We equip a truck maker's diesel engine line. We need a self-driving floor vehicle that carries one engine from station to station and presents it to the fitters.

1. Carry a 1,000 kg engine, up to 1,200 mm long, held only by its flywheel end. Its centre of mass lies up to 600 mm behind the flywheel housing's face and 200 mm off the crankshaft axis.
2. Engine interfaces: SAE J617 No. 3 housing (twelve bolts on 428.6 mm) and SAE J620 No. 11.5 flywheel (eight bolts on 333.4 mm).
3. Set the crankshaft anywhere from 700 to 1,000 mm above the floor, with full travel in under 20 s. No single failure of a motor, gear or brake may drop the engine.
4. Roll the engine to any angle, half a turn in under 20 s, and hold it without power.
5. Turn the crankshaft with 300 Nm, at 4 rpm or more.
6. Travel loaded at 25 m/min. The route is a closed loop on a level indoor floor, driven forward, marked by magnetic tape with curves down to 2 m radius.
7. Without the engine, stay within 2,100 mm long, 1,050 mm wide and 1,650 mm high, and weigh at most 1,250 kg.
8. Run four hours between charges. The floor has pairs of charging plates at 160 mm centres. Batteries must come out at the vehicle's side without a hoist.
9. People walk on the route, and fitters work on both sides. The vehicle must stop for a person and on contact. Engine movements may run only while a fitter commands them, from either side. Closing gaps must follow ISO 13854: 25 mm for fingers, 120 mm for feet.
10. We take 60 a year. The maker is a plate and sheet fabricator with a machine shop. No moulds or casting patterns will be made for this job.

The designer's answer:

**What a one-ended engine does to the vehicle**

The engine hangs from one face, so its overhang rules everything. I place positions along the vehicle from the front of the side housings. The housing's face comes at 799 mm and the engine's centre at 1,399 mm.

- Tilt on the roll bearing: 9.81 kN × 0.689 m = 6.8 kNm.
- Roll torque: 9.81 kN × 0.2 m = 1,962 Nm.
- Lift force: (1,000 + about 315 kg of carriage) × 9.81 = 12.9 kN.

**Where mast, wheels and engine go**

| Choice | Taken | Rejected, and why |
|---|---|---|
| Engine support | One mast behind a front cabinet, engine over a low deck | A column at each end: the engine's far end is already 2,209 mm from the bumper, past the 2,100 mm limit |
| Drive | One steered, driven front wheel; fixed rear wheels | Two differential wheels under the cabinet: the loaded rear wheels would have to swivel, and the engine's tail would swing across the aisle |
| Lift | Ball screw | Trapezoidal screw: 12.9 kN × 0.033 m/s = 430 W; at 35% efficiency, and 90% in the gearbox, that needs about 1.35 kW instead of 0.53 kW |
| Roll bearing | Slewing ring with inner teeth | Solid shaft: it would block the way of the crankshaft drive |

The rear axles stand at 1,530 mm, 131 mm behind the engine's centre, so the load stays inside the wheelbase. Two castors steady the front.

Four 20 mm legs run through the cross beam to the rear axles. With the engine 200 mm off centre, one side's wheels carry 883 kg of it if the castors take no share of the offset. That bends two legs, each 104 mm deep at the beam: 8.66 kN × 890 mm / (2 × 36,050 mm³) = 107 MPa. At the 40 mm cable hole just behind the beam it is about 122 MPa. S355 of this thickness yields at 345 MPa. The carriage adds about 6%, and fatigue at the welds to the beam has to be worked out before release.

**Keeping grip on the driven wheel**

The drive unit rocks in a cradle under two springs. Each is compressed 27 mm at 41 N/mm. Through levers of 375 and 205 mm they give 4.05 kN at the wheel, and the unit's weight brings this to about 4.9 kN.

The pivots sit only 55 mm above the floor. Each newton of drive force then changes the wheel load by 55/205 = 0.27 N. Pivots at the cradle plate's height would make that 1.8 N, so the full drive force of 1,840 N would take 3.4 kN off the wheel and it would slip.

**Mast and carriage**

Four rollers, 360 mm apart in height, run in two channel rails. The engine's moment about the screw is 9.81 × 0.869 = 8.5 kNm, or 11.8 kN on each roller; they are rated 48 kN. The tracks are induction hardened and ground. Side rollers take the off-centre load.

The screw hangs from paired angular-contact bearings at the top, so the gearbox below carries no thrust. The nut sits in a block on two pins, which keeps carriage bending out of the screw.

A ball screw runs back under load, with about 18 Nm. A 32 Nm spring brake therefore sits on the screw itself, beyond coupling, gearbox and motor brake.

The carriage's foot stops 120 mm above the base, which sets the lowest axis at 600 mm. Buffers on 90 mm posts under the head plate set the highest at 1,010 mm. Straight under the plate they would let the axis rise to 1,100 mm and the mast shield to 1,725 mm, 75 mm too high.

**Holding and turning the engine**

An adapter flange is bolted to the engine in the open. It then goes onto two dowels and takes eight M12 screws outside the housing. A sprung dog on the central shaft enters a driver plate on the flywheel. Between engines, four magnets keep that plate on the dog.

**Five axes: need against supply**

| Axis | Needed | Rated | Drive |
|---|---|---|---|
| Traction | 52 Nm rolling, at 2% resistance | 230 Nm | 1 kW, 40:1 |
| Steering | 0.7 × 4,900 N × 0.02 m = 69 Nm | 200 Nm | 400 W, 250:1 |
| Lift | 12.9 kN | 20 kN | 1 kW, 15:1, 10 mm lead |
| Roll | 1,962 Nm | 2,200 Nm | 750 W, 1,500:1 |
| Crankshaft | 300 Nm | 300 Nm | 400 W, 600:1, torque limiter |

Full rated traction is 1,840 N. It takes 0.5 kN off the wheel, so it needs a grip of 1,840 / 4,400 = 0.42. The roll brake holds 2.4 × 1,500 = 3,600 Nm before losses. The roll slewing ring is rated 14 kNm in tilt.

**Making sixty a year without moulds**

| Pieces | Material | Process and what it asks |
|---|---|---|
| Frame, stand, carriage, cradle, fork | S355, some S235 | Laser or plasma, sawn tube, welded; bearing seats faced after welding |
| Turntable, spacer ring | S355 | Laser, then drilled; turntable seat milled |
| Engine flange | C45 | Laser, seat and spigot faced |
| Rails | C45 | Sawn channel, hardened, ground; the columns' dowel holes reamed through the finished rails |
| Hubs, pins, bearing housings | C45 | Turned |
| Spacers, spring seats | 11SMnPb30 | Turned |
| Pinions; crankshaft drive wheel | 16MnCr5; 42CrMo4 | Hobbed, hardened |
| Covers | DC01 | Laser, bent, powder coated |
| Electrical plate | Galvanised DX51D | Laser, bent, tapped |
| Battery trays | Stainless 304 | Laser, bent |
| Tread | Aluminium 5052 | Punched, chequer raised on the same press |
| Bumper, corner edging | Foam | Routed |
| Pendant cradle, hand pocket | PA12 | Printed from powder |

Gearmotors, slewing rings, screw, rollers, tyres, castors, batteries and controls are bought.

**Power, and who may move what**

Two 24 V, 100 Ah lithium iron phosphate batteries in series store 4.8 kWh and weigh 52 kg. Lead at about 35 Wh/kg would weigh some 137 kg. Each battery slides out in a tray through an opening behind its side cover. Two sprung brushes under the deck, 160 mm apart, charge them from the floor plates.

A scanner, a bumper and foam edging with switch strips, and four stop buttons report to a safety relay. A control station on each side has an enabling button; lift, roll and crankshaft drives have torque only while the selected enabling switch is held.

**Leads across moving joints**

Traction leads pass down the middle of the steering ring, where they twist. The carriage is fed by a hanging chain of 80 mm bend radius, 552 mm long; the top of the lift needs 396 mm. No lead crosses the turntable, so nothing has to follow its roll of 180° each way.

**Building and servicing it**

1. Weld and machine the frame; fit rear wheels, castors and floor sensors.
2. Lower in the complete drive unit, pin it, then draw the spring bridge down on four long studs.
3. Fit rails and lift gearmotor; lower the complete carriage into the rails from above.
4. Close the top with head plate, thrust bearings and screw brake.
5. Mount the wired electrical plate, covers, batteries and hood.

The hood swings up 75° on a gas spring for access to the electrics.

**Verdicts, and what I would watch**

| Need | Verdict |
|---|---|
| 1 Engine load | Missed at the rear tyres if the castors take no share, see below; rollers, ring and legs have static margin, to be tested; the mast columns' bending and the legs' weld fatigue have to be worked out |
| 2 Interfaces | Met: twelve holes on 428.6 mm with a 409.5 mm spigot; eight on 333.4 mm with a 352.3 mm pilot |
| 3 Height and time | Time met: 600 to 1,010 mm in 12 s. Height met while no more than 440 mm of the engine hangs below the crankshaft; missed while more does, as the foot gap then keeps it above 700 mm |
| 3 No drop | At rest met: 32 Nm on the screw against 18 Nm. In motion missed: nothing measures the screw's own speed, so if the coupling or a gear breaks, the brake closes only when the fitter lets go or a stop device trips. A speed monitor on the screw must close the brake at overspeed. Where it reads the screw above the coupling, and how far the engine drops until the brake bites, has to be worked out and then tested |
| 4 Roll | Half a turn in 15 s at rated speed, held by the brake; 2,200 Nm against 1,962 leaves 12% for bearing friction, so the worst engine is to be tested. Any angle is missed with engines that reach more than 750 mm from the crankshaft, as the foot gap keeps their roll locked even at 1,010 mm |
| 5 Crankshaft | Speed met: 5 rpm. Torque to be tested, as the rating has no margin: the limiter slips at 95 × 60/18 = 317 Nm before losses. If its scatter reaches below 300 Nm, it needs a higher setting |
| 6 Speed | Met: 225°/s on a 250 mm wheel is 29.5 m/min |
| 6 Curves | Met: 2 m needs 44° of steering, 90° available |
| 7 Length, width | Met: 1,880 × 956 mm, over screw heads |
| 7 Height | Met: 1,495 mm when lowered, 1,625 mm with the crankshaft at 1,000 mm and 1,635 mm at the top of the lift, where the mast shield stands highest |
| 7 Mass | Met by estimate: 1,100 kg; to be weighed |
| 8 Four hours | To be tested: 4.8 kWh allows 1.2 kW on average; rolling loaded takes 412 N × 0.49 m/s = 0.2 kW |
| 8 Charging plates | Spacing met, 160 mm; contact missed on plates flush with the floor or less than 12 mm high, as the brushes end 12 mm above the floor; on higher ones it is to be tested. The buyer must tell us the plates' height; unless they stand well over 12 mm high, a small drive must lower the brushes at the station |
| 8 Battery change | Met: by the side, onto a trolley; the loaded tray, 328 × 248 mm, passes a 340 × 267 mm opening |
| 9 Stopping and control | To be tested on the finished safety circuit |
| 9 Gaps | Drawn with 26 mm at the guards and 120 mm at the base, which leaves 1 mm and nothing for welding and the buffers' give: the guards' lips must be shorter and the landing posts longer; missed in front of the mast shield and carriage plate, below. Under the engine, 120 mm remains at 700 mm height only if no more than 440 mm of it hangs below the crankshaft. The controller therefore holds each engine's reach, from the buyer's drawings. It stops the lift at whatever hangs below plus 260 mm, and locks the roll below the engine's longest reach plus 260 mm; both limits are to be tested. At 1,010 mm, engines that reach up to 750 mm can roll |
| 10 Making | Moulds met: no process listed above needs one. The shop's hours for 60 a year have to be worked out |

- **Rear tyres.** If the castors took none of the off-centre load, the engine alone would put 441 kg on each of two tyres rated 450 kg. The carriage's 315 kg, about 680 mm from the front, add 315 × 450 / 1,300 / 4 = 27 kg to each, which makes 468 kg before the rest of the vehicle. The castors must share it, so wheel loads need weighing on the real floor. Stronger tyres must carry this and the vehicle's own share without the castors; wider ones need more room between the legs.
- **Mast shield.** It passes two ears of the head plate at 10 mm and the rear edges of the rails at 13 mm; the carriage plate below it passes the rails at 15 mm. These gaps do not close, but they are below 25 mm and need their own risk assessment. The carriage plate and shield must stand 18 mm further back, for 28 mm at the ears, which leaves 3 mm for welding; this adds up to 0.23 kNm to the rollers' moment. Between the ears, the head plate and roof must follow them, or a hand could reach into the mast. The same holds at the sides: the slit between the guards' rear edges and the shield would grow from 3 to 21 mm, and lead behind the rails to the rising cheeks. How the guards shut it has to be worked out before the carriage moves back.
- **Overhang.** A 1,200 mm engine reaches about 330 mm past the rear edging. The vehicle therefore never reverses by itself; a fitter may back it at 0.1 m/s.
- **Drive springs.** Their stress at the bump stop is estimated at 650 MPa, or 775 MPa with curvature; fatigue is to be tested.
- **Hanging chain.** It passes the bulkhead at about 4 mm in the lowest position. It can swing further than that, so the bulkhead must be cut back or the chain guided there.

The model that follows does not yet contain the speed monitor, the wider gaps at the mast and guards, longer landing posts, more room or a guide for the hanging chain, stronger rear tyres or a drive for the brushes. I will not release it for building until these are settled, and until the buyer's drawings show how much of each engine hangs below its crankshaft and how far it reaches from it.

design.py (build123d, millimetres) builds the pieces and their assembly, and ends with product, the parts list, where each made piece names the folder of its shop programs. Its other words: bodies: what moves as one, the first standing still; joins: how the copies of a body hold; joints: a tree, each at 0 in the pose drawn; stops: copies that meet at the end of a range; loops: pins that close a linkage; couples: gears, screws, belts and cables; rolls: how it runs on the floor; springs: their two ends; cables: drawn only; order: each copy with the way it comes from, and how far; show: about six seconds of the product at work; along: threaded on before the wire is fixed; slings: cloth or cord fast to two bodies; carries: the load of its use; yearly: how many are made in a year; spec: the ratings, loads, sizes and flows of such a product; drives: what moves each axis; tools: tool points with their payload; tolerances: datums, sizes and fits that matter, by piece. Part 1 of 6:

FILE: design.py
"""Engine-assembly AGV: steered drive wheel, screw lift, rollover turntable and barring drive."""
from math import acos, asin, atan2, cos, degrees, hypot, pi, radians, sin, tan

from build123d import *


UP, DOWN, RIGHT, LEFT, FRONT, BACK = (0, 0, 1), (0, 0, -1), (1, 0, 0), (-1, 0, 0), (0, -1, 0), (0, 1, 0)
SIDES = (-1, 1)
PITCH = {3: 0.5, 4: 0.7, 5: 0.8, 6: 1, 8: 1.25, 10: 1.5, 12: 1.75}
CLEAR = {3: 3.4, 4: 4.5, 5: 5.5, 6: 6.6, 8: 9, 10: 11, 12: 13.5}
CAP_HEAD = {3: 5.5, 4: 7, 5: 8.5, 6: 10, 8: 13, 10: 16, 12: 18}
DOWEL_GRIP, TYRE_GRIP = 0.03, 0.09
FACING = 2  # milled off a seat
EDGE_BREAK = 0.3  # every cut edge of sheet and plate is brushed round to this radius in the flat; drawn square
FINGER_GAP, FOOT_GAP = 26, 120  # ISO 13854
SUNK_HEAD = 2.24  # ISO 10642 head, in thread diameters


def around(d, count, start=0.0):
    """Points on a bolt circle."""
    return [(d / 2 * cos(radians(start + 360 * k / count)), d / 2 * sin(radians(start + 360 * k / count))) for k in range(count)]


def corners(across, along, x=0.0, y=0.0):
    """The four points of a rectangular hole pattern."""
    return [(x + a * across / 2, y + b * along / 2) for a in SIDES for b in SIDES]


def mirrored(half):
    """An outline, or a hole pattern, from its right half."""
    return [*half, *[(-x, y) for x, y in reversed(half) if x]]


# Cabinet
ROOF_Z = 1250
CABINET_X = 345
SHEET = 2
FACE_Y, HOOD_LOW, KNEE_Z, LEAN, HOOD_RETURN = -25, 162, 515, 14.5, 22
BROW_Y = FACE_Y + (ROOF_Z - KNEE_Z) * tan(radians(LEAN))
SEAM_Y, SEAM_GAP = 190, 1
HOOD_SCREW = (-12, 435)
RECESS, RECESS_UP, RECESS_DEPTH, RECESS_WALL = (444, 240), 507, 30, 70
LAMP, LAMP_X, LAMP_UP, LAMP_STUDS = (124, 68), 187, 168, 146
GAUGE, GAUGE_UP = (78, 78), 114
SCANNER_NOTCH = (122, 310)
GRIP_X, GRIP_W, GRIP_TOP = 205, 140, 197
GRIP_STUDS = [(GRIP_X + s * 50, GRIP_TOP + 14) for s in SIDES]
HINGE_X = 155
HINGE_HOLES = corners(56, 22)
HINGE_BEAM = (50, 25, 3)  # box tube under the roof's front edge, from side panel to side panel
HINGE_UP, HOOD_SWING = 3.5, 75
STAY_FOOT, STAY_UP, STAY_DEPTH, STAY_PIN = (150, 465), 510, 50, (8, 12)  # on the bay wall; up the slope and behind it; shoulder screw
HOOD_STOP_D, HOOD_STOP_Z = 20, 330  # rubber stops on the bay walls
JOGGLE_Y, JOGGLE_X, JOGGLE_ANGLE = 424, 372, 38
VENT_AT, VENT_SLOT, VENT_PITCH, VENT_COUNT = (205, 569), (27, 4.5), (34, 9.5), (5, 8)
FAN_HOLES = corners(105, 105)  # 120 mm fan
SHELL_SCREW = (368, 105)
ROOF_SCREWS = [(s * 300, 530) for s in SIDES]
ROOF_CABLE_HOLES = [((-70, 415), 54), ((290, 330), 12)]
BEACON_Y, BEACON_SCREWS = 300, around(50, 2)

# Side housings
HOUSING_X, HOUSING_L, HOUSING_TOP, SKIRT_Z, HOUSING_T = 473, 590, 460, 20, 3
COVER_Y, COVER_TOP, COVER_STEP = (30, 420), 428, (143, 150)
COVER_SCREWS = [(44, 412), (404, 412), (404, 217), (44, 162), (155, 32), (404, 32)]
ARCH_Y, ARCH_W, ARCH_TOP = 330, 82, 91
COVER_WINDOW, COVER_WINDOW_AT = (340, 267), (224, 286.5)  # between the cover's screws; the battery tray passes it with 3 to spare below and 6 at each side
POST_X, POST, POST_SCREWS = 454, (25, 8, 290), (162, 414)
NAME_PLATE, NAME_AT = (78, 45), (497, 393)

# Upright guards
GUARD_X, GUARD_Y, GUARD_CHAMFER = 420, (490, 640), (30, 38)
GUARD_SCREWS = [(535, 507), (535, 860)]
GUARD_STRIP_Y, GUARD_STRIP_T = (494, 576), 1.5
WING_X, WING_Y, WING_LOW = 470, (494, 548), 872
WING_Z = (WING_LOW + ROOF_Z - SHEET) / 2
STATION_X, STATION, STATION_SCREWS = 443, (28, 220, 26), [(0, -122), (0, 122)]  # let into the back of each wing, beside the mast and clear of the engine
STATION_WAY, STATION_HOLE = (508, 1200), 20  # for its leads, through the guard

# Top box
BOX_T, BOX_H = 1.5, 245
BOX_PLAN = [(130, 385), (175, 455), (175, 492)]
BOX_REAR, BOX_FOOT_T = 612, 4
BOX_SCREWS = mirrored([(110, 472), (86, 556)])
BACK_SCREWS = (19, (40, 205))  # along the rear cheek, and heights
STOP_UP, SOUNDER_UP, SOUNDER_STUDS, AERIAL_UP = 170, 83, 80, 132
RADIO_AT, RADIO_SCREWS = (92, 438), [(-38, 0), (38, 0)]

# Control plate
PANEL, PANEL_T = (380, 165), 3
PANEL_SCREWS = corners(366, 151)
DISPLAY_AT, DISPLAY, SCREEN, DISPLAY_SCREWS = (-97, 19), (132, 108), (90, 68), corners(122, 60)
KEYS_AT, KEY_ROW = (-97, -57), 14
SOFT_KEY, SOFT_KEY_PITCH, SOFT_KEY_COUNT = (15, 7), 23.5, 6  # the top row
KEY_D, KEY_PITCH, KEY_COUNT = 10, 15.5, 9  # each of the two rows below
BUTTON_HOLE = 22.3  # IEC 60947-5-1 mounting hole
BUTTONS = {"stop": (8, 24), "key": (46, 24), "red": (8, -13), "green": (46, -13), "socket": (27, -50)}
PENDANT_AT, PENDANT, CRADLE_SCREWS = (117, 5), (62, 132, 34), [(0, -35), (0, 35)]
PENDANT_GRIP, PENDANT_WAIST = 50, (6, 24)

# Bumper and deck
BUMPER_X, BUMPER_Y, BUMPER_Z, BUMPER_CORNER, BUMPER_EDGE = 465, -210, (42, 112), (60, 80), 12
BACKING_X, BACKING_T, BACKING_TOP = 469, 12, 137
STRIP_BED = 44  # wider than the strip, so that the foam bears on the strip first
BUMPER_SCREWS = mirrored([(120, 105), (380, 105)])
STRIP, STRIP_Z, STRIP_L, STRIP_LEAD_X = (16, 4), 77, 860, -160  # switch strips
DECK_X, DECK_END, DECK_R, DECK_TOP, DECK_T = 300, 1635, 50, 135, 6
DECK_WING = (400, 742)
DECK_HOLE = (0, 1500)
EDGING, EDGING_LOW, EDGING_EDGE, EDGE_RAIL_T = (35, 65), 72, 10, 3
TREAD_T, TREAD_RIB, TREAD_PITCH = 3, (26, 3, 1.5), 60
TREAD_SCREWS = mirrored([(240, 685), (240, 1105), (240, 1405), (120, 1565)])

# Frame
BASE_TOP, BASE_T, FRAME_LOW = 150, 15, 35
BASE_LOW = BASE_TOP - BASE_T
BAY_X, BAY_END, LUG_NOTCH = 212, 445, (186, 467)
BEAM, BEAM_END, BEAM_HOLE_X, BEAM_HOLE_Z = (160, 100, 8), 640, 120, 85
BEAM_HOLE, BEAM_WAYS = 25, [s * (BEAM_HOLE_X + k) for s in SIDES for k in (0, -40)]
BAR_T, FRONT_BAR_X = 20, 450
LEG_X, LEG_NOSE, LEG_END, LEG_LOW = (175, 287), 403, 1585, 25  # the legs run through the beam, whose lengths are welded all round to their faces
BEAM_JOINTS = [0, *[x + s * BAR_T / 2 for x in LEG_X for s in SIDES], GUARD_X]
ARM, VENT_HOLE = (60, 100, 6), 8  # each closed tube has a vent
ARM_X = BEAM_JOINTS[3] - ARM[0] / 2
WALL_X, WALL_T, WALL_Y, WALL_TOP, NOTCH_W, NOTCH_Z = 220, 15, (12, 470), 482, 54, 353
BULKHEAD_SCREWS = mirrored([(WALL_X + WALL_T / 2, z) for z in (290, 440)])
BULKHEAD_FEET = mirrored([(340, 486)])
COLUMN_BACK, COLUMN_X, COLUMN_Y = GUARD_X - SHEET, 400, (495, 635)  # outer face, rail seat, front and back
CASTOR_X, CASTOR_TRAIL, CASTOR_HOLES = 375, 35, corners(80, 105)
CASTOR_Y = ARCH_Y - CASTOR_TRAIL
AXLE_Y, AXLE_D, WHEEL_D, WHEEL_W, HUB_D, WHEEL_GAP = 1530, 25, 100, 40, 76, 4
TRACK_X = sum(LEG_X) / 2
WHEEL_XS = [s * TRACK_X + k * (WHEEL_W + WHEEL_GAP) / 2 for s in SIDES for k in SIDES]
AXLE_L = LEG_X[1] - LEG_X[0] + BAR_T + 0.2
WASHER = (42, 6)  # end washer
BRUSH_AT, BRUSH_SCREWS = (80, 800), [(0, -62), (0, 62)]
SCANNER_TOP, SCANNER_Y, SCANNER_SCREWS = 305, -44, corners(70, 36, y=274)
BRACKET_T, BRACKET_SCREWS = 6, [(-35, 110), (35, 110)]
GUIDE_SCREWS, MARKER_X, MARKER_SCREWS = [(-72, 46), (72, 46)], 160, [(-22, 46), (22, 46)]
BATTERY, BATTERY_AT, LEDGE = (200, 270, 240), (353, COVER_WINDOW_AT[0]), 44  # terminals and plug stand on a ledge that faces the side cover
BATTERY_PLAY, PAD, PAD_ROOM = 2, (30, 220, 6), 4  # the foam pad under the strap is squeezed by a third
TRAY_X, TRAY_Y = [size / 2 + BATTERY_PLAY + SHEET for size in BATTERY[:2]]
TRAY_TOP, TRAY_EAR, STRAP_STUD_Z = 84, COVER_WINDOW[0] / 2 - 6, 60
TRAY_GUIDE, TRAY_PLAY = (2 * TRAY_X - SHEET, 36), 1.5  # length and height
TRAY_SCREWS = mirrored([(TRAY_Y + TRAY_PLAY + BAR_T / 2, 18)])  # level, through the tray's ears into the ends of its guides
RUNNER, RUNNER_Y, RUNNER_SCREWS = (222, 40, 6), 105, [(-80, 0), (80, 0)]
PLUG, PLUG_SCREWS = (40, 100, 36), [(0, -58), (0, 58)]  # fused plug on each battery
LEDGE_X, LEDGE_Z = (BATTERY[0] - LEDGE) / 2, BATTERY[2] - LEDGE

# Drive and steering
STEER_Y, DRIVE_D, DRIVE_W, RIM_D = 230, 250, 80, 210
DRIVE_Z = DRIVE_D / 2
RIM_SCREWS, SPINDLE_SCREWS = around(172, 8, 22.5), around(150, 8, 22.5)
FORK_X, FORK_R, FORK_BORE, FORK_TOP, GUSSET_Y, GUSSET_T = 52, 92, 122, 304, 76, 12
LEAD_Z, SHELF, CLAMP, CLAMP_SCREWS = 272, (92, 80, 4), (84, 24, 12), [(-36, 0), (36, 0)]  # the motor's leads cross the tyre on a shelf and are clamped at the fork
PLATE_T = 20
STEER_RING_Z = FORK_TOP + PLATE_T - FACING
STEER_RING_H, STEER_RACE = 46, 196
STEER_OUTER, STEER_INNER = around(236, 8, 22.5), around(156, 8, 22.5)
STEER_GEAR, SMALL_PINION, SMALL_PINION_W = (3, 90), (3, 18), 32  # module and teeth
STEER_PINION_X = -STEER_GEAR[0] * (STEER_GEAR[1] + SMALL_PINION[1]) / 2
STEER_BOX_SCREWS, STEER_PILOT = around(100, 4, 45), 68
LUG_R, LUG_W, STOP_R, STOP_D, HARD_STOP, LIMIT_R, LIMIT_ANGLE = 190, 30, 176, 24, 95, 150, 97
STOP_ANGLE = HARD_STOP + degrees(asin((LUG_W + STOP_D) / 2 / STOP_R))
STOP_POSTS = [(STOP_R * cos(radians(STOP_ANGLE)), s * STOP_R * sin(radians(STOP_ANGLE))) for s in SIDES]
STEER_LIMITS = [(LIMIT_R * cos(radians(LIMIT_ANGLE)), s * LIMIT_R * sin(radians(LIMIT_ANGLE))) for s in SIDES]
CRADLE_Z = STEER_RING_Z + STEER_RING_H - FACING
CRADLE_TOP = CRADLE_Z + PLATE_T
PIVOT_Y, PIVOT_Z, LUG_T = 435, 55, 15  # so low that each newton of drive or braking changes the wheel's 4.9 kN by 0.27 N
LUG_GAP, BUSH_FLANGE, SHIM_PLAY = 5, 2.5, 0.1  # shims, peeled to fit, take up what the weldments are out
CRADLE_X, CRADLE_BACK, CRADLE_PIN_L = BEAM_JOINTS[2] + LUG_GAP, 417, 42
REAMER_WAY = 24  # through the outer legs and front arms, in line with the cradle pins
PIN_D, PIN_L, PIN_FLANGE, PIN_SCREWS, BUSH_D = 20, 32, (52, 5), around(37, 3, 90), 25
SPRING_X, SPRING_Y, EAR_W, SEAT = 150, 60, 20, (65, 4, 30, 41.5)  # seat: flange, its height, bump stop, height in all
DRIVE_SPRING = dict(wire=8, outer=65, active_coils=5.5, free_length=115, fitted_length=WALL_TOP - CRADLE_TOP - 2 * SEAT[1])  # wide, as the cradle also moves its foot sideways
BRIDGE_STUDS = corners(2 * WALL_X + WALL_T, 76, y=SPRING_Y)
BRIDGE_STUD = (80, 16)  # length, and depth in the wall: on the free springs the bridge stands 27 higher, and its nuts already have their full thread

# Lift
SCREW_Y, SCREW_D, SCREW_LEAD, JOURNAL = 530, 40, 10, 30
LIFT_LOW, LIFT_HIGH, AXIS_Z = 600, 1010, 610  # flange centre: lowest, highest, as drawn
HEAD_T = 25
HEAD_TOP = ROOF_Z - SHEET
HEAD_Z = HEAD_TOP - HEAD_T
HEAD_Y, HEAD_X, RIB_H = (445, 615), 340, 90
RAIL, RAIL_Y, TRACK = (130, 50, 1000), 565, (80.2, 35)  # width, depth, length; track width and depth
TRACK_CORNER = 1.2  # against cracks in the quench
RAIL_Z = HEAD_Z - RAIL[2]
RAIL_SCREWS = [(s * 24, 60 + 176 * k) for k in range(6) for s in SIDES]
RAIL_DOWELS = [(0, 18), (0, 978)]  # beyond the side rollers' travel; each column is reamed through its own hardened rail
RAIL_ENDS = [(s * 52.5, RAIL[1] / 2) for s in SIDES]
HEAD_SCREWS = mirrored([(COLUMN_X - d, RAIL_Y + w) for w, d in RAIL_ENDS])
BUFFER, LANDING, LANDING_X = (30, 15), (40, 50), 328  # the upper buffers, and the lower ones, all on posts
BUFFER_DROP = 90  # the upper posts' length, which keeps the mast shield below 1650
LIFT_BOX, LIFT_FOOT = 110, corners(80, 132)
LANTERN_Z, LANTERN_H, LANTERN_SCREWS = BASE_TOP + LIFT_BOX, 120, around(96, 4, 45)
FLOAT_Z, THRUST_Z, SCREW_BEARING = 357, 1262, (30, 62, 16)
THRUST_PILOT, THRUST_H, THRUST_SCREWS, CAP_SCREWS = 70, 52, around(110, 4, 45), around(76, 4)
BRAKE, BRAKE_PILOT, BRAKE_SHAFT, BRAKE_SCREWS = (130, 70), 53, 20, around(112, 3, 90)  # 32 Nm on the screw itself, which the load turns back with 18
NUT_D, NUT_SCREWS, TRUNNION, TRUNNION_UP = 63, around(78, 4, 45), (100, 100, 50), 10  # DIN 69051 nut

# Carriage: heights count from the flange's centre
CARRIAGE_Y, CARRIAGE_T, CARRIAGE_X = 645, 40, COLUMN_X - RAIL[1] - 3  # so thick that the slewing ring's seat stays flat within 0.1 under the engine
CHEEK_WELD = 8  # fillet on both faces of each cheek
CARRIAGE_EDGE = CARRIAGE_X + CHEEK_WELD + 2
RING_PILOT, RING_PLAY = 3, 0.1  # depth and play of the recesses that centre the slewing rings
CARRIAGE_BACK = CARRIAGE_Y + CARRIAGE_T - RING_PILOT
CHEEK_T, CHEEK_FRONT, FLAG_Y, FLAG_H = 25, 510, 496, 26
CARRIAGE_LOW = BASE_TOP + FOOT_GAP - LIFT_LOW
CHEEK_UP = HEAD_Z - BUFFER_DROP - BUFFER[1] - LIFT_HIGH
SHIELD_LOW, SHIELD_TOP, SHIELD_SCREWS = CHEEK_UP + 12, HEAD_Z + 2 - LIFT_LOW, mirrored([(250, 140), (150, 222)])  # shuts the mast above the carriage at every height
APRON_Y, APRON_DEPTH, APRON_FOLDS = CARRIAGE_Y + 6, 28, 14  # shuts it below
CARRIAGE_CLAMPS = corners(560, 320, y=-100)  # tooling holes
ROLLER_D, ROLLER_STUD, ROLLER_ZS = 80, 35, (65, -295)
BRACKET_X = TRUNNION[0] / 2 + 1
ROLL_GEAR, ROLL_PINION, ROLL_PINION_W, BARRING_GEAR, BARRING_GEAR_W = (4, 85), (4, 17), 36, (3, 60), 30
ROLL_X = -ROLL_GEAR[0] * (ROLL_GEAR[1] - ROLL_PINION[1]) / 2
BARRING_X = BARRING_GEAR[0] * (BARRING_GEAR[1] + SMALL_PINION[1]) / 2
PINION_OUT, NOSE_OUT, BACKLASH = 28, 49, 0.15  # from a gearbox's face to its pinion, in the cradle (4 clear of the fork disc) and in the carriage
ROLL_BOX, ROLL_PILOT, ROLL_SCREWS = 128, 80, corners(104, 156)
BARRING_BOX, BARRING_PILOT, BARRING_SCREWS = 90, 62, corners(76, 112)
BOX_FLANGE, BOX_NOSE = 12, 34
SLEW_D, SLEW_H, SLEW_RACE, SLEW_OUTER, SLEW_INNER = 486, 56, 414, around(460, 16, 11.25), around(375, 16, 11.25)
TABLE_Y, TABLE_D, TABLE_T, TABLE_BORE = CARRIAGE_BACK + SLEW_H, 540, 22, 70
# The flange is bolted to the engine first, in the open; both then go on two dowels, and eight screws outside the flywheel housing hold them.
SPACER_BORE, SPACER_T, ADAPTER_CIRCLE, ADAPTER_DOWEL = 460, 25, 500, (16, 70)  # the spacer is the room for the engine's bolt heads
ADAPTER_SCREWS, ADAPTER_DOWELS, SPACER_SCREWS = around(ADAPTER_CIRCLE, 8, 22.5), around(ADAPTER_CIRCLE, 2), around(ADAPTER_CIRCLE, 4, 45)
FLANGE_T, SAE_SPIGOT, SAE_HOLES = 14, 409.5, around(428.6, 12, 15)  # SAE J617 No. 3 flywheel housing
FLANGE_BORE, FLANGE_CLAMPS = 300, around(350, 4, 45)  # and its tooling holes
FLANGE_Y = TABLE_Y + TABLE_T + SPACER_T
HOME_DOWN = 110
SHAFT_Y, SHAFT_D, SHAFT_BEARING, CARTRIDGE, CARTRIDGE_SCREWS = CARRIAGE_BACK - 50, 35, (35, 72, 17), (86, 58), around(101, 4, 45)
GEAR_SEAT, COLLAR, HEXAGON, SHAFT_L, KEY_SIZE = (38, 64, 147), (46, 58, 64), 30, 194, (10, 8, 28)  # along the barring shaft
PRESS_END, WHEEL_GRIP, WHEEL_LEAD = 88, 0.03, 0.2  # the wheel slides free until the key has lined it up
DOG, DOG_FLOAT, DOG_PINS = (150, 14, 32), 15, around(120, 2)  # plate, its thickness, hub length
DOG_PIN = (16, 32)  # passes through the driver plate
MAGNET, MAGNET_SUNK, DOG_MAGNETS = (20, 6), 0.5, around(110, 4, 45)  # 4 x 80 N keep the 6 kg driver plate on the pins up to 5 g; it peels off with 70 N at its rim
DRIVER_D, DRIVER_HOLES = 352.3, around(333.4, 8, 22.5)  # SAE J620 No. 11.5 flywheel: pilot and 3/8 bolts; its face, 39.6 inside the housing, pushes the dog in by 1.4
DRIVER_T, DRIVER_BORE, DRIVER_PLAY = 8, 60, 1
DOG_SPRING = dict(wire=3, outer=48, active_coils=5, free_length=100, fitted_length=SHAFT_L - DOG[2] - GEAR_SEAT[1] - BARRING_GEAR_W)
JUNCTION_X, JUNCTION_SCREWS, CHAIN_Z = 255, [(-47, 0), (47, 0)], 880  # the drag chain is 552 long; at the top of the lift it needs 396, and keeps a fixed leg of 78
JUNCTION_UP = 15  # of the carriage's box
JUNCTION_Z = AXIS_Z + JUNCTION_UP
CHAIN_OUT, GLAND_OUT, LOW_GLANDS = 20, 28, {"power": 44, "encoder": 14}  # from a junction box's foot to the chain, to its upper glands and to the lower ones
LOW_GLAND_X = -27  # both on the barring motor's side, so that no lead crosses the chain

# Electrical plate: x and height of each unit
GEAR_PLATE_T, GEAR_PLATE_X, GEAR_PLATE_TOP = 4, 345, 1175
GEAR_PLATE_Y = HEAD_Y[0] - GEAR_PLATE_T
GEAR_PLATE_SCREWS, GEAR_FOOT_Y = [(x, 1157) for x in (-300, 0, 300)], 422
DRIVE_XS, DRIVE_UP = {name: -250 + 105 * k for k, name in enumerate(("lift", "steer", "traction", "rollover", "barring"))}, 790
UNITS = {  # places, and the screw holes of one
    "drive": ([(x, DRIVE_UP) for x in DRIVE_XS.values()], [(0, -78), (0, 78)]),
    "busbar": ([(0, 930)], [(-292, 0), (292, 0)]),
    "fuse": ([(-290, 560)], [(0, -42), (0, 42)]),
    "isolator": ([(-190, 560)], [(0, -42), (0, 42)]),
    "contactor": ([(x, 560) for x in (-80, 60, 170)], [(0, -42), (0, 42)]),
    "converter": ([(280, 570)], [(0, -67), (0, 67)]),
    "precharge": ([(-18, 560)], [(0, -42), (0, 42)]),
    "controller": ([(-215, 1055)], corners(190, 80)),
    "rail": ([(225, 1055)], [(-95, 0), (95, 0)]),
}
BOARD, BOARD_AT, BOARD_HOLES, BOARD_T, STANDOFF = (160, 100), (5, 1055), corners(150, 90), 1.6, 12
BOARD_PLUGS = {"supply": (45, 1), "bus": (-45, 1), "inputs": (-35, -1), "outputs": (35, -1)}  # along the upper or lower edge
SWITCH_GAP = 2  # half the switches' range; set by their threads
LIFT_LIMITS = [(CARRIAGE_X - CHEEK_T / 2 - 2, z + s * (FLAG_H / 2 + 2)) for s, z in zip(SIDES, (LIFT_LOW, LIFT_HIGH))]  # trip as the cheeks meet the buffers
LIFT_WAY, GROMMET_HOLE = (-250, 640), 44
HUB_BOX_SCREWS = [(-97, SPRING_Y), (97, SPRING_Y)]  # sensor box on the spring bridge


# ---------------------------------------------------------------- ways of building


def at(x=0.0, y=0.0, z=0.0, way=UP, turn=0.0):
    """A place whose z points that way; its y points up where z lies level."""
    across = {UP: RIGHT, DOWN: RIGHT, RIGHT: BACK, LEFT: FRONT, FRONT: RIGHT, BACK: LEFT}[way]
    return Location(Plane((x, y, z), across, way)) * Rot(0, 0, turn)


def on(place, points, z=0.0, flip=False):
    """Places at the points of a pattern."""
    return [place * Pos(x, y, z) * Rot(180 * flip, 0, 0) for x, y in points]


def shifted(points, x=0.0, y=0.0):
    return [(u + x, v + y) for u, v in points]


def outline(points, plane=Plane.XY):
    """A sketch through points; a third number rounds that corner."""
    turn = sum(a[0] * b[1] - b[0] * a[1] for a, b in zip(points, [*points[1:], points[0]]))
    with BuildSketch() as sketch:
        Polygon(*[p[:2] for p in (points if turn > 0 else points[::-1])], align=None)
        for x, y, radius in [p for p in points if len(p) > 2]:
            fillet(sketch.vertices().sort_by_distance((x, y, 0))[0], radius)
    return plane * sketch.sketch


def symmetric(half):
    """An outline with rounded corners from its right half."""
    return [*half, *[(-p[0], *p[1:]) for p in reversed(half) if p[0]]]


def slab(points, thickness, plane=Plane.XY, mode=Mode.ADD):
    extrude(outline(points, plane), thickness, dir=plane.z_dir, mode=mode)


def pad(size, z0, z1, points=((0, 0),), radius=0.0, plane=Plane.XY, mode=Mode.ADD):
    """Rectangular bosses or pockets from z0 to z1."""
    with BuildSketch(plane.offset(z0)) as sketch:
        with Locations(*points):
            RectangleRounded(*size[:2], radius) if radius else Rectangle(*size[:2])
    extrude(sketch.sketch, z1 - z0, dir=plane.z_dir, mode=mode)


def boss(d, z0, z1, points=((0, 0),), plane=Plane.XY, mode=Mode.ADD):
    """Round bosses from z0 to z1."""
    with BuildSketch(plane.offset(z0)) as sketch:
        with Locations(*points):
            Circle(d / 2)
    extrude(sketch.sketch, z1 - z0, dir=plane.z_dir, mode=mode)


def bore(d, z0, z1, points=((0, 0),), plane=Plane.XY):
    boss(d, z0, z1, points, plane, Mode.SUBTRACT)


def window(size, z0, z1, points=((0, 0),), radius=0.0, plane=Plane.XY):
    pad(size, z0, z1, points, radius, plane, Mode.SUBTRACT)


def turned(profile, plane=Plane.XY, mode=Mode.ADD):
    """Revolves a profile of (diameter, z); a third number chamfers that corner."""
    with BuildSketch() as sketch:
        add(outline([(p[0] / 2, p[1]) for p in profile]))
        for d, z, size in [p for p in profile if len(p) > 2]:
            chamfer(sketch.vertices().sort_by_distance((d / 2, z, 0))[0], size)
    revolve(plane * (Plane.XZ * sketch.sketch), Axis(plane.origin, plane.z_dir), mode=mode)


def sink(profile, points, plane):
    """Cuts the same turned hole into a face at each point."""
    with BuildPart(mode=Mode.PRIVATE) as cutter:
        turned(profile)
    with Locations(*on(Location(plane), points)):
        add(cutter.part, mode=Mode.SUBTRACT)


def tapped(d, depth, points=((0, 0),), plane=Plane.XY):
    """Blind tapped holes, drilled three pitches deeper."""
    core, floor = round(d - PITCH[d] + 0.01, 1), depth + 3 * PITCH[d]
    sink([(0, 0), (d, 0), (d, -depth), (core, -depth), (core, -floor), (0, -floor - core / 2 / tan(radians(59)))], points, plane)


def countersunk(d, through, points=((0, 0),), plane=Plane.XY):
    head = SUNK_HEAD * d
    sink([(0, 0), (head, 0), (CLEAR[d], (CLEAR[d] - head) / 2), (CLEAR[d], -through), (0, -through)], points, plane)


def counterbored(d, through, points, plane):
    wide, deep = CAP_HEAD[d] + 2, d + 1
    sink([(0, 0), (wide, 0), (wide, -deep), (CLEAR[d], -deep), (CLEAR[d], -through), (0, -through)], points, plane)


def seat(d, through, points=((0, 0),), plane=Plane.XY):
    """Reamed or bored holes that rise from a plane, with a lead-in at each mouth."""
    sink([(0, 0), (d + 1, 0), (d, 0.5), (d, through - 0.5), (d + 1, through), (0, through)], points, plane)


def face(x=0.0, y=0.0, z=0.0, way=UP):
    return Plane(at(x, y, z, way))


def fold(sheet, a, b, t, angle):
    """Bends the sheet's edge from a to b at a radius of one thickness, toward its +z if the angle is positive.
    Returns the flange's plane: x runs along the edge, y out along the flange."""
    along = (Vector(*b) - Vector(*a)).normalized()
    start, end = Vector(*a).dot(along), Vector(*b).dot(along)
    edge = Location(sheet) * Pos(Vector(*a) - along * start) * Rot(0, 0, degrees(atan2(along.Y, along.X)))
    centre = Pos(0, 0, 2 * t if angle > 0 else -t)
    section = outline([(start, 0), (end, 0), (end, t), (start, t)], Plane(edge * Rot(90, 0, 0)))
    axis = Plane(edge * centre)
    revolve(section, Axis(axis.origin, axis.x_dir * (1 if angle > 0 else -1)), abs(angle))
    return Plane(edge * centre * Rot(angle, 0, 0) * centre.inverse())


def bent(points, t, radius):
    """The section of a strip that is bent along a centre line."""
    with BuildSketch() as sketch:
        with BuildLine():
            FilletPolyline(*points, radius=radius + t / 2)
        trace(line_width=t)
    return sketch.sketch


def teeth(module, count, tip=1.0, root=1.25, thin=BACKLASH):
    """An involute outline at 20 degrees, with a tooth on +x."""
    pitch = module * count / 2
    base, outer, inner = pitch * cos(radians(20)), pitch + tip * module, pitch - root * module
    involute = lambda r: tan(a := acos(min(base / r, 1))) - a
    half = lambda r: (pi * module / 2 - thin) / (2 * pitch) + involute(pitch) - involute(r)
    first, steps = max(base, inner), 4 if count < 30 else 2
    radii = [first + (outer - first) * (k / steps) ** 1.5 for k in range(steps + 1)]
    edges = []
    for k in range(count):
        spot = lambda r, a: (r * cos(a + 2 * pi * k / count), r * sin(a + 2 * pi * k / count))
        for s in SIDES:
            edges += [Edge.make_three_point_arc(*[spot(r, s * half(r)) for r in radii[i:i + 3]]) for i in range(0, steps, 2)]
            if inner < first:
                edges.append(Edge.make_line(spot(inner, s * half(first)), spot(first, s * half(first))))
        edges.append(Edge.make_three_point_arc(*[spot(outer, s * half(outer)) for s in (-1, 0, 1)]))
        edges.append(Edge.make_three_point_arc(spot(inner, half(first)), spot(inner, pi / count), spot(inner, 2 * pi / count - half(first))))
    return Face(Wire(edges))


def hexagon(across, z0, z1, plane=Plane.XY, mode=Mode.ADD):
    slab(around(across / cos(radians(30)), 6), z1 - z0, plane.offset(z0), mode)


def keyway(key, z0, z1, play=0.0, mode=Mode.SUBTRACT):
    """One keyway, or the grooves of a spline: width, reach from the axis and count."""
    width, reach, count = key[0] - play / 10, key[1] - play, key[2]
    with BuildSketch(Plane.XY.offset(z0)) as sketch:
        with PolarLocations(reach / 2, count):
            Rectangle(reach, width)
    extrude(sketch.sketch, z1 - z0, dir=UP, mode=mode)


def recess(d, deep, plane):
    """A flat seat in a face, whose wall centres a ring."""
    sink([(0, 0), (d + RING_PLAY + 1, 0), (d + RING_PLAY, -0.5), (d + RING_PLAY, -deep), (0, -deep)], [(0, 0)], plane)


def make_ring(outer, inner, length, edge=0.0):
    """Spacers, bearing rings and coil springs."""
    broken = (edge,) if edge else ()
    with BuildPart() as part:
        turned([(inner, 0, *broken), (outer, 0, *broken), (outer, length, *broken), (inner, length, *broken)])
    return part.part


def make_spring(wire, outer, fitted_length, **_):
    return make_ring(outer, outer - 2 * wire, fitted_length)


# ---------------------------------------------------------------- welded frame and stand


def make_base_plate():
    wide, narrow, end = HOUSING_X - 5, GUARD_X + 10, HOUSING_L - HOUSING_T
    notch_x, notch_y = LUG_NOTCH
    runner_screws = [(u, s * (RUNNER_Y + v)) for u, v in RUNNER_SCREWS for s in SIDES]
    with BuildPart() as part:
        slab(symmetric([(notch_x, BAY_END, 4), (notch_x, notch_y, 4), (BAY_X, notch_y, 4), (BAY_X, HOUSING_T), (wide, HOUSING_T, 4), (wide, end, 4), (narrow, end), (narrow, BEAM_END, 4)]), BASE_T)
        bore(10, 0, BASE_T, mirrored(shifted(CASTOR_HOLES, CASTOR_X, CASTOR_Y)) + shifted(LIFT_FOOT, y=SCREW_Y))
        bore(6, 0, BASE_T, BULKHEAD_FEET)
        bore(5, 0, BASE_T, mirrored(shifted(runner_screws, *BATTERY_AT)))
    return part.part


def box_tube(w, h, wall, length):
    pad((w, h), -length / 2, length / 2, radius=2 * wall)
    window((w - 2 * wall, h - 2 * wall), -length / 2, length / 2, radius=wall)


BEAM_L, SPACER_L, BEAM_END_L = 2 * BEAM_JOINTS[1], BEAM_JOINTS[3] - BEAM_JOINTS[2], BEAM_JOINTS[5] - BEAM_JOINTS[4]


def make_cross_beam():
    with BuildPart() as part:
        box_tube(*BEAM, BEAM_L)
        bore(BEAM_HOLE, -BEAM[0] / 2, BEAM[0] / 2, [(0, x) for x in BEAM_WAYS], Plane.YZ)  # cable ways
    return part.part


def beam_length(length):
    with BuildPart() as part:
        box_tube(*BEAM, length)
        bore(VENT_HOLE, -BEAM[1] / 2, -BEAM[1] / 2 + BEAM[2], plane=face(way=BACK))
    return part.part


def make_beam_spacer():
    return beam_length(SPACER_L)


def make_beam_end():
    return beam_length(BEAM_END_L)


def make_beam_cap():
    """Keeps the beam square under its column."""
    with BuildPart() as part:
        pad((BEAM[0] - BEAM[2], BEAM[1] - BEAM[2]), 0, BEAM[2], radius=1.5 * BEAM[2])
    return part.part


ARM_L = BEAM_END - BEAM[0] - BAR_T
ARM_WAY = (PIVOT_Z - FRAME_LOW - ARM[1] / 2, BAR_T + ARM_L / 2 - PIVOT_Y)


def make_front_arm():
    with BuildPart() as part:
        box_tube(*ARM, ARM_L)
        bore(REAMER_WAY, -ARM[0] / 2, ARM[0] / 2, [ARM_WAY], Plane.YZ)
    return part.part


def make_front_bar():
    with BuildPart() as part:
        pad((2 * FRONT_BAR_X, BASE_LOW - FRAME_LOW), 0, BAR_T, [(0, (BASE_LOW + FRAME_LOW) / 2)])
        bore(CLEAR[8], 0, BAR_T, BUMPER_SCREWS)
        bore(8, 0, BAR_T, BRACKET_SCREWS)
        bore(5, 0, BAR_T, GUIDE_SCREWS + shifted(MARKER_SCREWS, MARKER_X))
        bore(12, 0, BAR_T, [(STRIP_LEAD_X, STRIP_Z)])
    return part.part


LEG_TOP = DECK_TOP - DECK_T


def leg_blank():
    """Deepest where it passes the beam, under the frame's largest moment."""
    with BuildPart() as part:
        slab([(LEG_NOSE, LEG_LOW, 10), (BEAM_END + 200, LEG_LOW), (BEAM_END + 300, FRAME_LOW), (AXLE_Y - 70, FRAME_LOW), (AXLE_Y - 30, LEG_LOW), (AXLE_Y + 30, LEG_LOW), (LEG_END, FRAME_LOW),
              (LEG_END, LEG_TOP), (BEAM_END, LEG_TOP), (BEAM_END, BASE_LOW), (LEG_NOSE, BASE_LOW)], BAR_T)
        seat(AXLE_D, BAR_T, [(AXLE_Y, WHEEL_D / 2)])
        bore(40, 0, BAR_T, [(BEAM_END + 60, BEAM_HOLE_Z)])  # cable way
    return part.part


def make_leg():
    with BuildPart() as part:
        add(leg_blank())
        bore(REAMER_WAY, 0, BAR_T, [(PIVOT_Y, PIVOT_Z)])
    return part.part


def make_pivot_leg():
    """An inner leg, whose nose carries the cradle."""
    with BuildPart() as part:
        add(leg_blank())
        seat(PIN_D, BAR_T, [(PIVOT_Y, PIVOT_Z)])
        bore(5, 0, BAR_T, shifted(PIN_SCREWS, PIVOT_Y, PIVOT_Z))
    return part.part


def make_tail_bar():
    with BuildPart() as part:
        pad((2 * LEG_X[1] + 4, LEG_TOP - FRAME_LOW), 0, BAR_T, [(0, (LEG_TOP + FRAME_LOW) / 2)])
        bore(24, 0, BAR_T, [(0, EDGING_LOW + EDGING[1] / 2 - 8)])  # cable way
    return part.part


DECK_PLAN = symmetric([(DECK_WING[0], BEAM_END + 1), (*DECK_WING, 6), (DECK_X, DECK_WING[1]), (DECK_X, DECK_END, DECK_R)])


def make_deck_plate():
    with BuildPart() as part:
        slab(DECK_PLAN, DECK_T)
        bore(4, 0, DECK_T, TREAD_SCREWS)
        bore(5, 0, DECK_T, mirrored(shifted(BRUSH_SCREWS, *BRUSH_AT)))
        bore(24, 0, DECK_T, [DECK_HOLE])
    return part.part


def make_edge_rail():
    x, y = DECK_X - EDGE_RAIL_T / 2, DECK_END - EDGE_RAIL_T / 2
    with BuildPart() as part:
        extrude(bent([(x, DECK_WING[1]), (x, y), (6, y)], EDGE_RAIL_T, DECK_R - EDGE_RAIL_T), (LEG_TOP - EDGING_LOW) / 2, both=True)
    return part.part


def make_edge_shelf():
    """Props the foot of the edge rails against the tail bar."""
    x, y = DECK_X - EDGE_RAIL_T, DECK_END - EDGE_RAIL_T
    with BuildPart() as part:
        slab(symmetric([(x, LEG_END - BAR_T), (x, y, DECK_R - EDGE_RAIL_T)]), DECK_T)
        window((2 * DECK_X, 2 * BAR_T), 0, DECK_T, [(0, LEG_END)])
    return part.part


def make_bay_wall():
    front, back = WALL_Y
    notch = SPRING_Y - NOTCH_W / 2, SPRING_Y + NOTCH_W / 2
    with BuildPart() as part:
        slab([(front, BASE_TOP), (back, BASE_TOP), (back, WALL_TOP), (notch[1], WALL_TOP), (notch[1], NOTCH_Z), (notch[0], NOTCH_Z), (notch[0], WALL_TOP), (front, WALL_TOP)], WALL_T)
        window((240, 130), 0, WALL_T, [(STEER_Y + 10, 265)], 30)
        bore(6, 0, WALL_T, [STAY_FOOT])
        tapped(6, 14, [(0, z) for x, z in BULKHEAD_SCREWS if x > 0], Plane((back, 0, WALL_T / 2), DOWN, RIGHT))
        tapped(6, 14, plane=face(front, HOOD_STOP_Z, WALL_T / 2, LEFT))
        top = face(0, WALL_TOP, WALL_T / 2, BACK)
        tapped(8, 18, [(-y, 0) for x, y in BRIDGE_STUDS if x > 0], top)
        tapped(6, 15, [(-GEAR_FOOT_Y, 0)], top)
    return part.part


def make_bulkhead():
    """Shuts the drive bay and both battery bays from behind; its lip reaches to the electrical plate."""
    t, x, low, top = SHEET, CABINET_X - SHEET, BASE_TOP + 2 * SHEET, WALL_TOP - SHEET + 1
    wide, step, gearbox = HOUSING_X - HOUSING_T - 2, HOUSING_TOP - HOUSING_T - 1, LIFT_BOX / 2 + 4
    with BuildPart() as part:
        slab(symmetric([(gearbox, low + 22, 4), (gearbox, low), (wide, low, 4), (wide, step, 4), (x, step), (x, top)]), t)
        bore(CLEAR[6], 0, t, BULKHEAD_SCREWS)
        lip = WALL_Y[1] - t - HEAD_Y[0] - 2
        slab([(-x, 0), (x, 0), (x, lip, 4), (-x, lip, 4)], t, fold(Plane.XY, (-x, top), (x, top), t, -90))
        for u, y in BULKHEAD_FEET:
            foot, out = fold(Plane.XY, (u + 45, low), (u - 45, low), t, 90), y - WALL_Y[1] - 2 * t
            slab([(-u - 45, 0), (-u + 45, 0), (-u + 45, out + 11, 4), (-u - 45, out + 11, 4)], t, foot)
            bore(CLEAR[6], 0, t, [(-u, out)], foot)
    return part.part


SEAT_LOW = RAIL_Z - 10


def make_column(side=-1):
    """Its back lies on z = 0; the rail's seat is milled."""
    (front, back), thick = COLUMN_Y, COLUMN_BACK - COLUMN_X
    notch_y, notch_z = STATION_WAY[0] + 18, STATION_WAY[1] - 22  # for the station's leads
    with BuildPart() as part:
        slab([(front - 8, BASE_TOP), (back, BASE_TOP), (back, HEAD_Z - 20), (back - 16, HEAD_Z), (notch_y, HEAD_Z), (notch_y, notch_z, 8), (front, notch_z), (front, HOUSING_TOP - 20), (front - 8, BASE_TOP + 60)], PLATE_T)
        window((2 * (back - front), HEAD_Z - SEAT_LOW), thick, PLATE_T, [(RAIL_Y, (HEAD_Z + SEAT_LOW) / 2)])
        bore(10, 0, thick, shifted(RAIL_SCREWS, RAIL_Y, RAIL_Z))
        seat(12 - DOWEL_GRIP, thick, shifted(RAIL_DOWELS, RAIL_Y, RAIL_Z))
        bore(6, 0, thick, GUARD_SCREWS)
        if side > 0:
            mirror(about=Plane.YZ, mode=Mode.REPLACE)
    return part.part


def make_right_column():
    return make_column(1)


POST_H = FOOT_GAP - LANDING[1]


def make_buffer_post():
    with BuildPart() as part:
        boss(LANDING[0], -POST_H / 2, POST_H / 2)
        tapped(8, 16, plane=face(z=POST_H / 2))
    return part.part


def make_housing_post():
    with BuildPart() as part:
        pad((POST[0], POST[2]), 0, POST[1], [(0, BASE_TOP + POST[2] / 2)])
        bore(5, 0, POST[1], [(0, z) for z in POST_SCREWS])
    return part.part


# ---------------------------------------------------------------- rear wheels

WHEEL_BEARING = (25, 47, 12)  # 6005


def make_wheel_hub():
    fit, deep = WHEEL_BEARING[1] - 0.02, WHEEL_BEARING[2]
    with BuildPart() as part:
        turned([(fit, 0, 0.5), (HUB_D, 0, 0.5), (HUB_D, WHEEL_W, 0.5), (fit, WHEEL_W, 0.5), (fit, WHEEL_W - deep), (41, WHEEL_W - deep), (41, deep), (fit, deep)])
    return part.part


def make_tyre(outer, hub, width):
    """Polyurethane cast on a steel band, which is pressed on its hub."""
    inner = hub - TYRE_GRIP
    with BuildPart() as part:
        turned([(inner, 0, 0.5), (outer, 0, 3), (outer, width, 3), (inner, width, 0.5)])
    return part.part


def make_wheel_tyre():
    return make_tyre(WHEEL_D, HUB_D, WHEEL_W)


def make_hub_spacer():
    return make_ring(31, AXLE_D + 0.3, WHEEL_W - 2 * WHEEL_BEARING[2], 0.3)


def make_axle_spacer():
    return make_ring(31, AXLE_D + 0.3, WHEEL_GAP, 0.3)


def make_axle():
    d = AXLE_D - 0.02
    with BuildPart() as part:
        turned([(0, -5), (34, -5, 1), (34, 0, 0.3), (d, 0), (d, AXLE_L, 1), (0, AXLE_L)])
        tapped(8, 18, plane=face(z=AXLE_L))
    return part.part


def make_end_washer():
    with BuildPart() as part:
        turned([(0, 0), (WASHER[0], 0, 0.5), (WASHER[0], WASHER[1], 0.5), (0, WASHER[1])])
        countersunk(8, WASHER[1], plane=face(z=WASHER[1]))
    return part.part


# ---------------------------------------------------------------- drive unit

HUB_PILOT, HUB_FLANGE, RIM_WEB, RIM_SHOULDER = 150, (22, 34), 16, 3


def make_drive_rim():
    half, web, lip = DRIVE_W / 2, (HUB_FLANGE[0] - RIM_WEB, HUB_FLANGE[0]), RIM_D + 2 * RIM_SHOULDER
    with BuildPart() as part:
        turned([(194, -half, 1), (RIM_D, -half, 0.5), (RIM_D, half), (lip, half, 0.5), (lip, half + RIM_SHOULDER, 0.5), (194, half + RIM_SHOULDER, 1),
                (194, web[1]), (HUB_PILOT + 0.05, web[1], 1), (HUB_PILOT + 0.05, web[0]), (194, web[0])])
        bore(CLEAR[8], *web, RIM_SCREWS)
    return part.part


def make_drive_tyre():
    return make_tyre(DRIVE_D, RIM_D, DRIVE_W)


def make_fork_plate():
    high, lead = FORK_TOP - DRIVE_Z, LEAD_Z - DRIVE_Z
    with BuildPart() as part:
        boss(2 * FORK_R, 0, PLATE_T)
        pad((2 * FORK_R, high), 0, PLATE_T, [(0, high / 2)])
        window((52, 28), 0, PLATE_T, [(0, lead + 4)], 8)  # cable way
        bore(5, 0, PLATE_T, shifted(CLAMP_SCREWS, y=lead))
        seat(FORK_BORE, PLATE_T)
        bore(CLEAR[10], 0, PLATE_T, SPINDLE_SCREWS)
    return part.part


def make_fork_gusset():
    with BuildPart() as part:
        slab([(0, 0), (0, -100), (8, -100), (36, -10), (36, 0)], GUSSET_T)
    return part.part


def make_lead_shelf():
    with BuildPart() as part:
        slab(symmetric([(SHELF[1] / 2, 0), (SHELF[1] / 2, SHELF[0], 20)]), SHELF[2])
    return part.part


DISC_D, DISC_CLAMPS = 272, around(140, 3, 60)  # and its tooling holes

def make_fork_disc():
    """Its top is faced, but for a spigot that centres the gear ring."""
    thick, spigot = PLATE_T - FACING, STEER_RACE + RING_PLAY
    with BuildPart() as part:
        turned([(90, 0), (DISC_D, 0), (DISC_D, thick), (spigot, thick), (spigot, PLATE_T, 0.5), (90, PLATE_T)])
        pad((LUG_R - 100, LUG_W), 0, thick, [(LUG_R / 2 + 50, 0)], 4)  # trips the limit switches and meets the stop posts
        bore(CLEAR[12], 0, thick, STEER_OUTER)
        bore(CLEAR[8], 0, PLATE_T, DISC_CLAMPS)
    return part.part


def make_cradle():
    ear, front = [SPRING_Y + s * EAR_W / 2 - STEER_Y for s in SIDES], SPRING_Y - STEER_Y - SEAT[0] / 2
    wide, out, step, back = WALL_X - 5, WALL_X + WALL_T, PIVOT_Y - STEER_Y - 100, CRADLE_BACK - STEER_Y
    with BuildPart() as part:
        slab(symmetric([(wide, front, 8), (wide, ear[0]), (out, ear[0]), (out, ear[1]), (wide, ear[1]), (wide, step), (CRADLE_X, step), (CRADLE_X, back)]), PLATE_T)
        bore(100, 0, PLATE_T)
        recess(STEER_RACE, FACING, face(way=DOWN))
        seat(STEER_PILOT, PLATE_T, [(STEER_PINION_X, 0)])
        bore(6, 0, PLATE_T, shifted(STEER_BOX_SCREWS, STEER_PINION_X))
        bore(CLEAR[12], 0, PLATE_T, STEER_INNER + STOP_POSTS)
        bore(12, 0, PLATE_T, STEER_LIMITS)
        bore(CLEAR[8], 0, PLATE_T, mirrored([(SPRING_X, SPRING_Y - STEER_Y)]))
    return part.part


def make_cradle_lug():
    high = CRADLE_TOP - PIVOT_Z
    with BuildPart() as part:
        slab([(28, -28, 24), (28, 60, 100), (-13, high + 10, 6), (-95, high + 10, 6), (-95, high - 50, 100), (-28, 20, 100), (-28, -28, 24)], LUG_T)
        seat(BUSH_D, LUG_T)
    return part.part


def make_cradle_gusset():
    """Braces a lug against the wheel's sideways pull."""
    with BuildPart() as part:
        slab([(0, 0), (0, -210), (8, -210), (70, -10), (70, 0)], GUSSET_T)
    return part.part


def make_pivot_bush():
    fit, inner, flange = BUSH_D + 0.04, PIN_D + 0.05, BUSH_FLANGE
    with BuildPart() as part:
        turned([(inner, 0, 0.3), (fit, 0, 0.5), (fit, LUG_T), (34, LUG_T), (34, LUG_T + flange, 0.3), (inner, LUG_T + flange, 0.5)])
    return part.part


def make_pivot_pin(long=PIN_L):
    d, (wide, high) = PIN_D - 0.02, PIN_FLANGE
    with BuildPart() as part:
        turned([(0, -long), (d, -long, 1), (d, 0), (wide, 0, 0.3), (wide, high, 0.3), (0, high)])
        countersunk(5, high, PIN_SCREWS, face(z=high))
    return part.part


def make_cradle_pin():
    return make_pivot_pin(CRADLE_PIN_L)


def make_stop_post():
    high = CRADLE_Z - FORK_TOP
    with BuildPart() as part:
        turned([(0, -high), (STOP_D, -high, 1), (STOP_D, 0, 0.5), (0, 0)])
        tapped(12, 24)
    return part.part


def make_spring_seat():
    (wide, low, post, high), spigot = SEAT, DRIVE_SPRING["outer"] - 2 * DRIVE_SPRING["wire"] - 1
    with BuildPart() as part:
        turned([(0, 0), (wide, 0, 0.5), (wide, low, 0.5), (spigot, low), (spigot, low + 8, 1), (post, low + 8), (post, high, 1), (0, high)])
        tapped(8, 18, plane=face(way=DOWN))
    return part.part


def make_spring_bridge():
    with BuildPart() as part:
        pad((2 * (WALL_X + WALL_T) + 14, 96), 0, PLATE_T, [(0, SPRING_Y)], 8)
        bore(CLEAR[8], 0, PLATE_T, BRIDGE_STUDS + mirrored([(SPRING_X, SPRING_Y)]))
        bore(5, 0, PLATE_T, HUB_BOX_SCREWS)
    return part.part


def make_pinion(gear, width, shaft, key):
    with BuildPart() as part:
        with BuildSketch() as sketch:
            add(teeth(*gear))
            fillet(sketch.vertices().group_by(lambda v: round(hypot(v.X, v.Y), 2))[0], 0.45 * gear[0])
        extrude(amount=width)
        sink([(0, 0), (shaft + 1, 0), (shaft, -0.5), (shaft, 0.5 - width), (shaft + 1, -width), (0, -width)], [(0, 0)], face(z=width))
        keyway(key, 0, width)
    return part.part


SMALL_SHAFT, SMALL_KEY, WHEEL_KEY = 20, (6, 12.8, 1), (10, 22.3, 1)  # DIN 6885 keyways
PINION_KEYWAY = (SMALL_KEY[0] + 0.06, *SMALL_KEY[1:])  # D10: the pinion slips over its key, and the end washer clamps it
ROLL_SHAFT, ROLL_KEY = 32, (6, 19, 8)  # ISO 14 spline 8 x 32 x 38


def make_small_pinion():
    return make_pinion(SMALL_PINION, SMALL_PINION_W, SMALL_SHAFT, PINION_KEYWAY)


def make_rollover_pinion():
    return make_pinion(ROLL_PINION, ROLL_PINION_W, ROLL_SHAFT, ROLL_KEY)


def make_barring_wheel():
    with BuildPart() as part:
        add(make_pinion(BARRING_GEAR, BARRING_GEAR_W, GEAR_SEAT[0], WHEEL_KEY))
        bore(16, 0, BARRING_GEAR_W, CARTRIDGE_SCREWS)  # the housing's screws go in through these
    return part.part


# ---------------------------------------------------------------- lift


def make_rail():
    """Lies along x with its back on z = 0."""
    wide, deep, long = RAIL
    floor = deep - TRACK[1]
    with BuildPart() as part:
        pad((long, wide), 0, deep, [(long / 2, 0)])
        window((TRACK[0], 2 * TRACK[1]), 0, long, [(0, deep)], TRACK_CORNER, Plane.YZ)
        countersunk(10, floor, [(s, w) for w, s in RAIL_SCREWS], face(z=floor))
        seat(12, floor, [(s, w) for w, s in RAIL_DOWELS])
        tapped(10, 20, RAIL_ENDS, face(x=long, way=RIGHT))
    return part.part


def make_head_plate():
    front, back = HEAD_Y
    out, rail_x, ear = GUARD_X - 4, COLUMN_X - RAIL[1], COLUMN_Y[1] - 2
    with BuildPart() as part:
        slab(symmetric([(HEAD_X, front), (HEAD_X, COLUMN_Y[0]), (out, COLUMN_Y[0], 4), (out, back - 10), (COLUMN_X - 6, ear), (rail_x + 4, ear), (rail_x - 10, back)]), HEAD_T)
        seat(THRUST_PILOT, HEAD_T, [(0, SCREW_Y)])
        counterbored(10, HEAD_T, HEAD_SCREWS, face(z=HEAD_T))
        bore(10, 0, HEAD_T, shifted(THRUST_SCREWS, y=SCREW_Y) + ROOF_SCREWS)
        bore(6, 0, HEAD_T, BOX_SCREWS)
    return part.part


def make_head_rib():
    with BuildPart() as part:
        pad((2 * HEAD_X - 20, RIB_H), 0, BAR_T, [(0, HEAD_Z - RIB_H / 2)])
        bore(6, 0, BAR_T, GEAR_PLATE_SCREWS)
    return part.part


def make_head_post():
    """Hangs from the head plate and carries an upper buffer."""
    with BuildPart() as part:
        boss(BUFFER[0], 0, BUFFER_DROP)
        tapped(8, 16, plane=face(way=DOWN))
    return part.part


THRUST_FLANGE, THRUST_BODY, CAP_T = (130, 14), 90, 14
BRAKE_Z = HEAD_TOP + THRUST_H + CAP_T


def make_thrust_housing():
    pilot, fit, floor = THRUST_PILOT - 0.04, SCREW_BEARING[1], THRUST_Z - HEAD_TOP
    wide, low = THRUST_FLANGE
    with BuildPart() as part:
        turned([(54, -6, 0.5), (pilot, -6, 1), (pilot, 0), (wide, 0, 0.5), (wide, low, 1), (THRUST_BODY, low), (THRUST_BODY, THRUST_H, 1), (fit, THRUST_H, 1), (fit, floor), (54, floor)])
        bore(CLEAR[10], 0, low, THRUST_SCREWS)
        tapped(6, 16, CAP_SCREWS, face(z=THRUST_H))
    return part.part


def make_thrust_cap():
    spigot, deep = SCREW_BEARING[1] - 0.1, HEAD_TOP + THRUST_H - THRUST_Z - 2 * SCREW_BEARING[2]
    with BuildPart() as part:
        turned([(BRAKE_PILOT, -deep, 0.3), (spigot, -deep, 0.5), (spigot, 0), (BRAKE[0], 0, 0.5), (BRAKE[0], CAP_T, 1), (BRAKE_PILOT, CAP_T, 0.5)])
        counterbored(6, CAP_T, CAP_SCREWS, face(z=CAP_T))
        bore(6, 0, CAP_T, BRAKE_SCREWS)
    return part.part


def make_lantern():
    fit = SCREW_BEARING[1]
    with BuildPart() as part:
        turned([(fit, 0, 1), (LIFT_BOX, 0, 0.5), (LIFT_BOX, 10, 0.5), (80, 10), (80, LANTERN_H, 1), (fit, LANTERN_H, 1)])
        bore(CLEAR[6], 0, 10, LANTERN_SCREWS)
        bore(20, 0, 50, [(0, 45)], face(way=BACK))  # sight hole for the coupling
    return part.part


# ---------------------------------------------------------------- carriage, turntable and barring drive


def make_carriage_plate():
    """Seen from behind, about the flange's centre."""
    thick, front = CARRIAGE_BACK - CARRIAGE_Y, face(way=DOWN)
    from_front = lambda points, x=0: [(u + x, -v) for u, v in points]
    with BuildPart() as part:
        slab(symmetric([(CARRIAGE_EDGE, CARRIAGE_LOW, 10), (CARRIAGE_EDGE, CHEEK_UP + 10, 10), (130, 255, 60)]), CARRIAGE_T)
        recess(SLEW_D, RING_PILOT, face(z=CARRIAGE_T))
        seat(CARTRIDGE[0], thick)
        seat(ROLL_PILOT, thick, [(-ROLL_X, 0)])
        seat(BARRING_PILOT, thick, [(-BARRING_X, 0)])
        bore(12, 0, thick, [*SLEW_OUTER, (0, -HOME_DOWN)])
        bore(CLEAR[8], 0, CARRIAGE_T, CARRIAGE_CLAMPS)
        tapped(6, 16, CARTRIDGE_SCREWS, face(z=thick))
        tapped(10, 22, from_front(ROLL_SCREWS, -ROLL_X), front)
        tapped(8, 18, from_front(BARRING_SCREWS, -BARRING_X) + from_front(SHIELD_SCREWS), front)
        tapped(4, 10, from_front(shifted(JUNCTION_SCREWS, y=JUNCTION_UP), -JUNCTION_X), front)
    return part.part
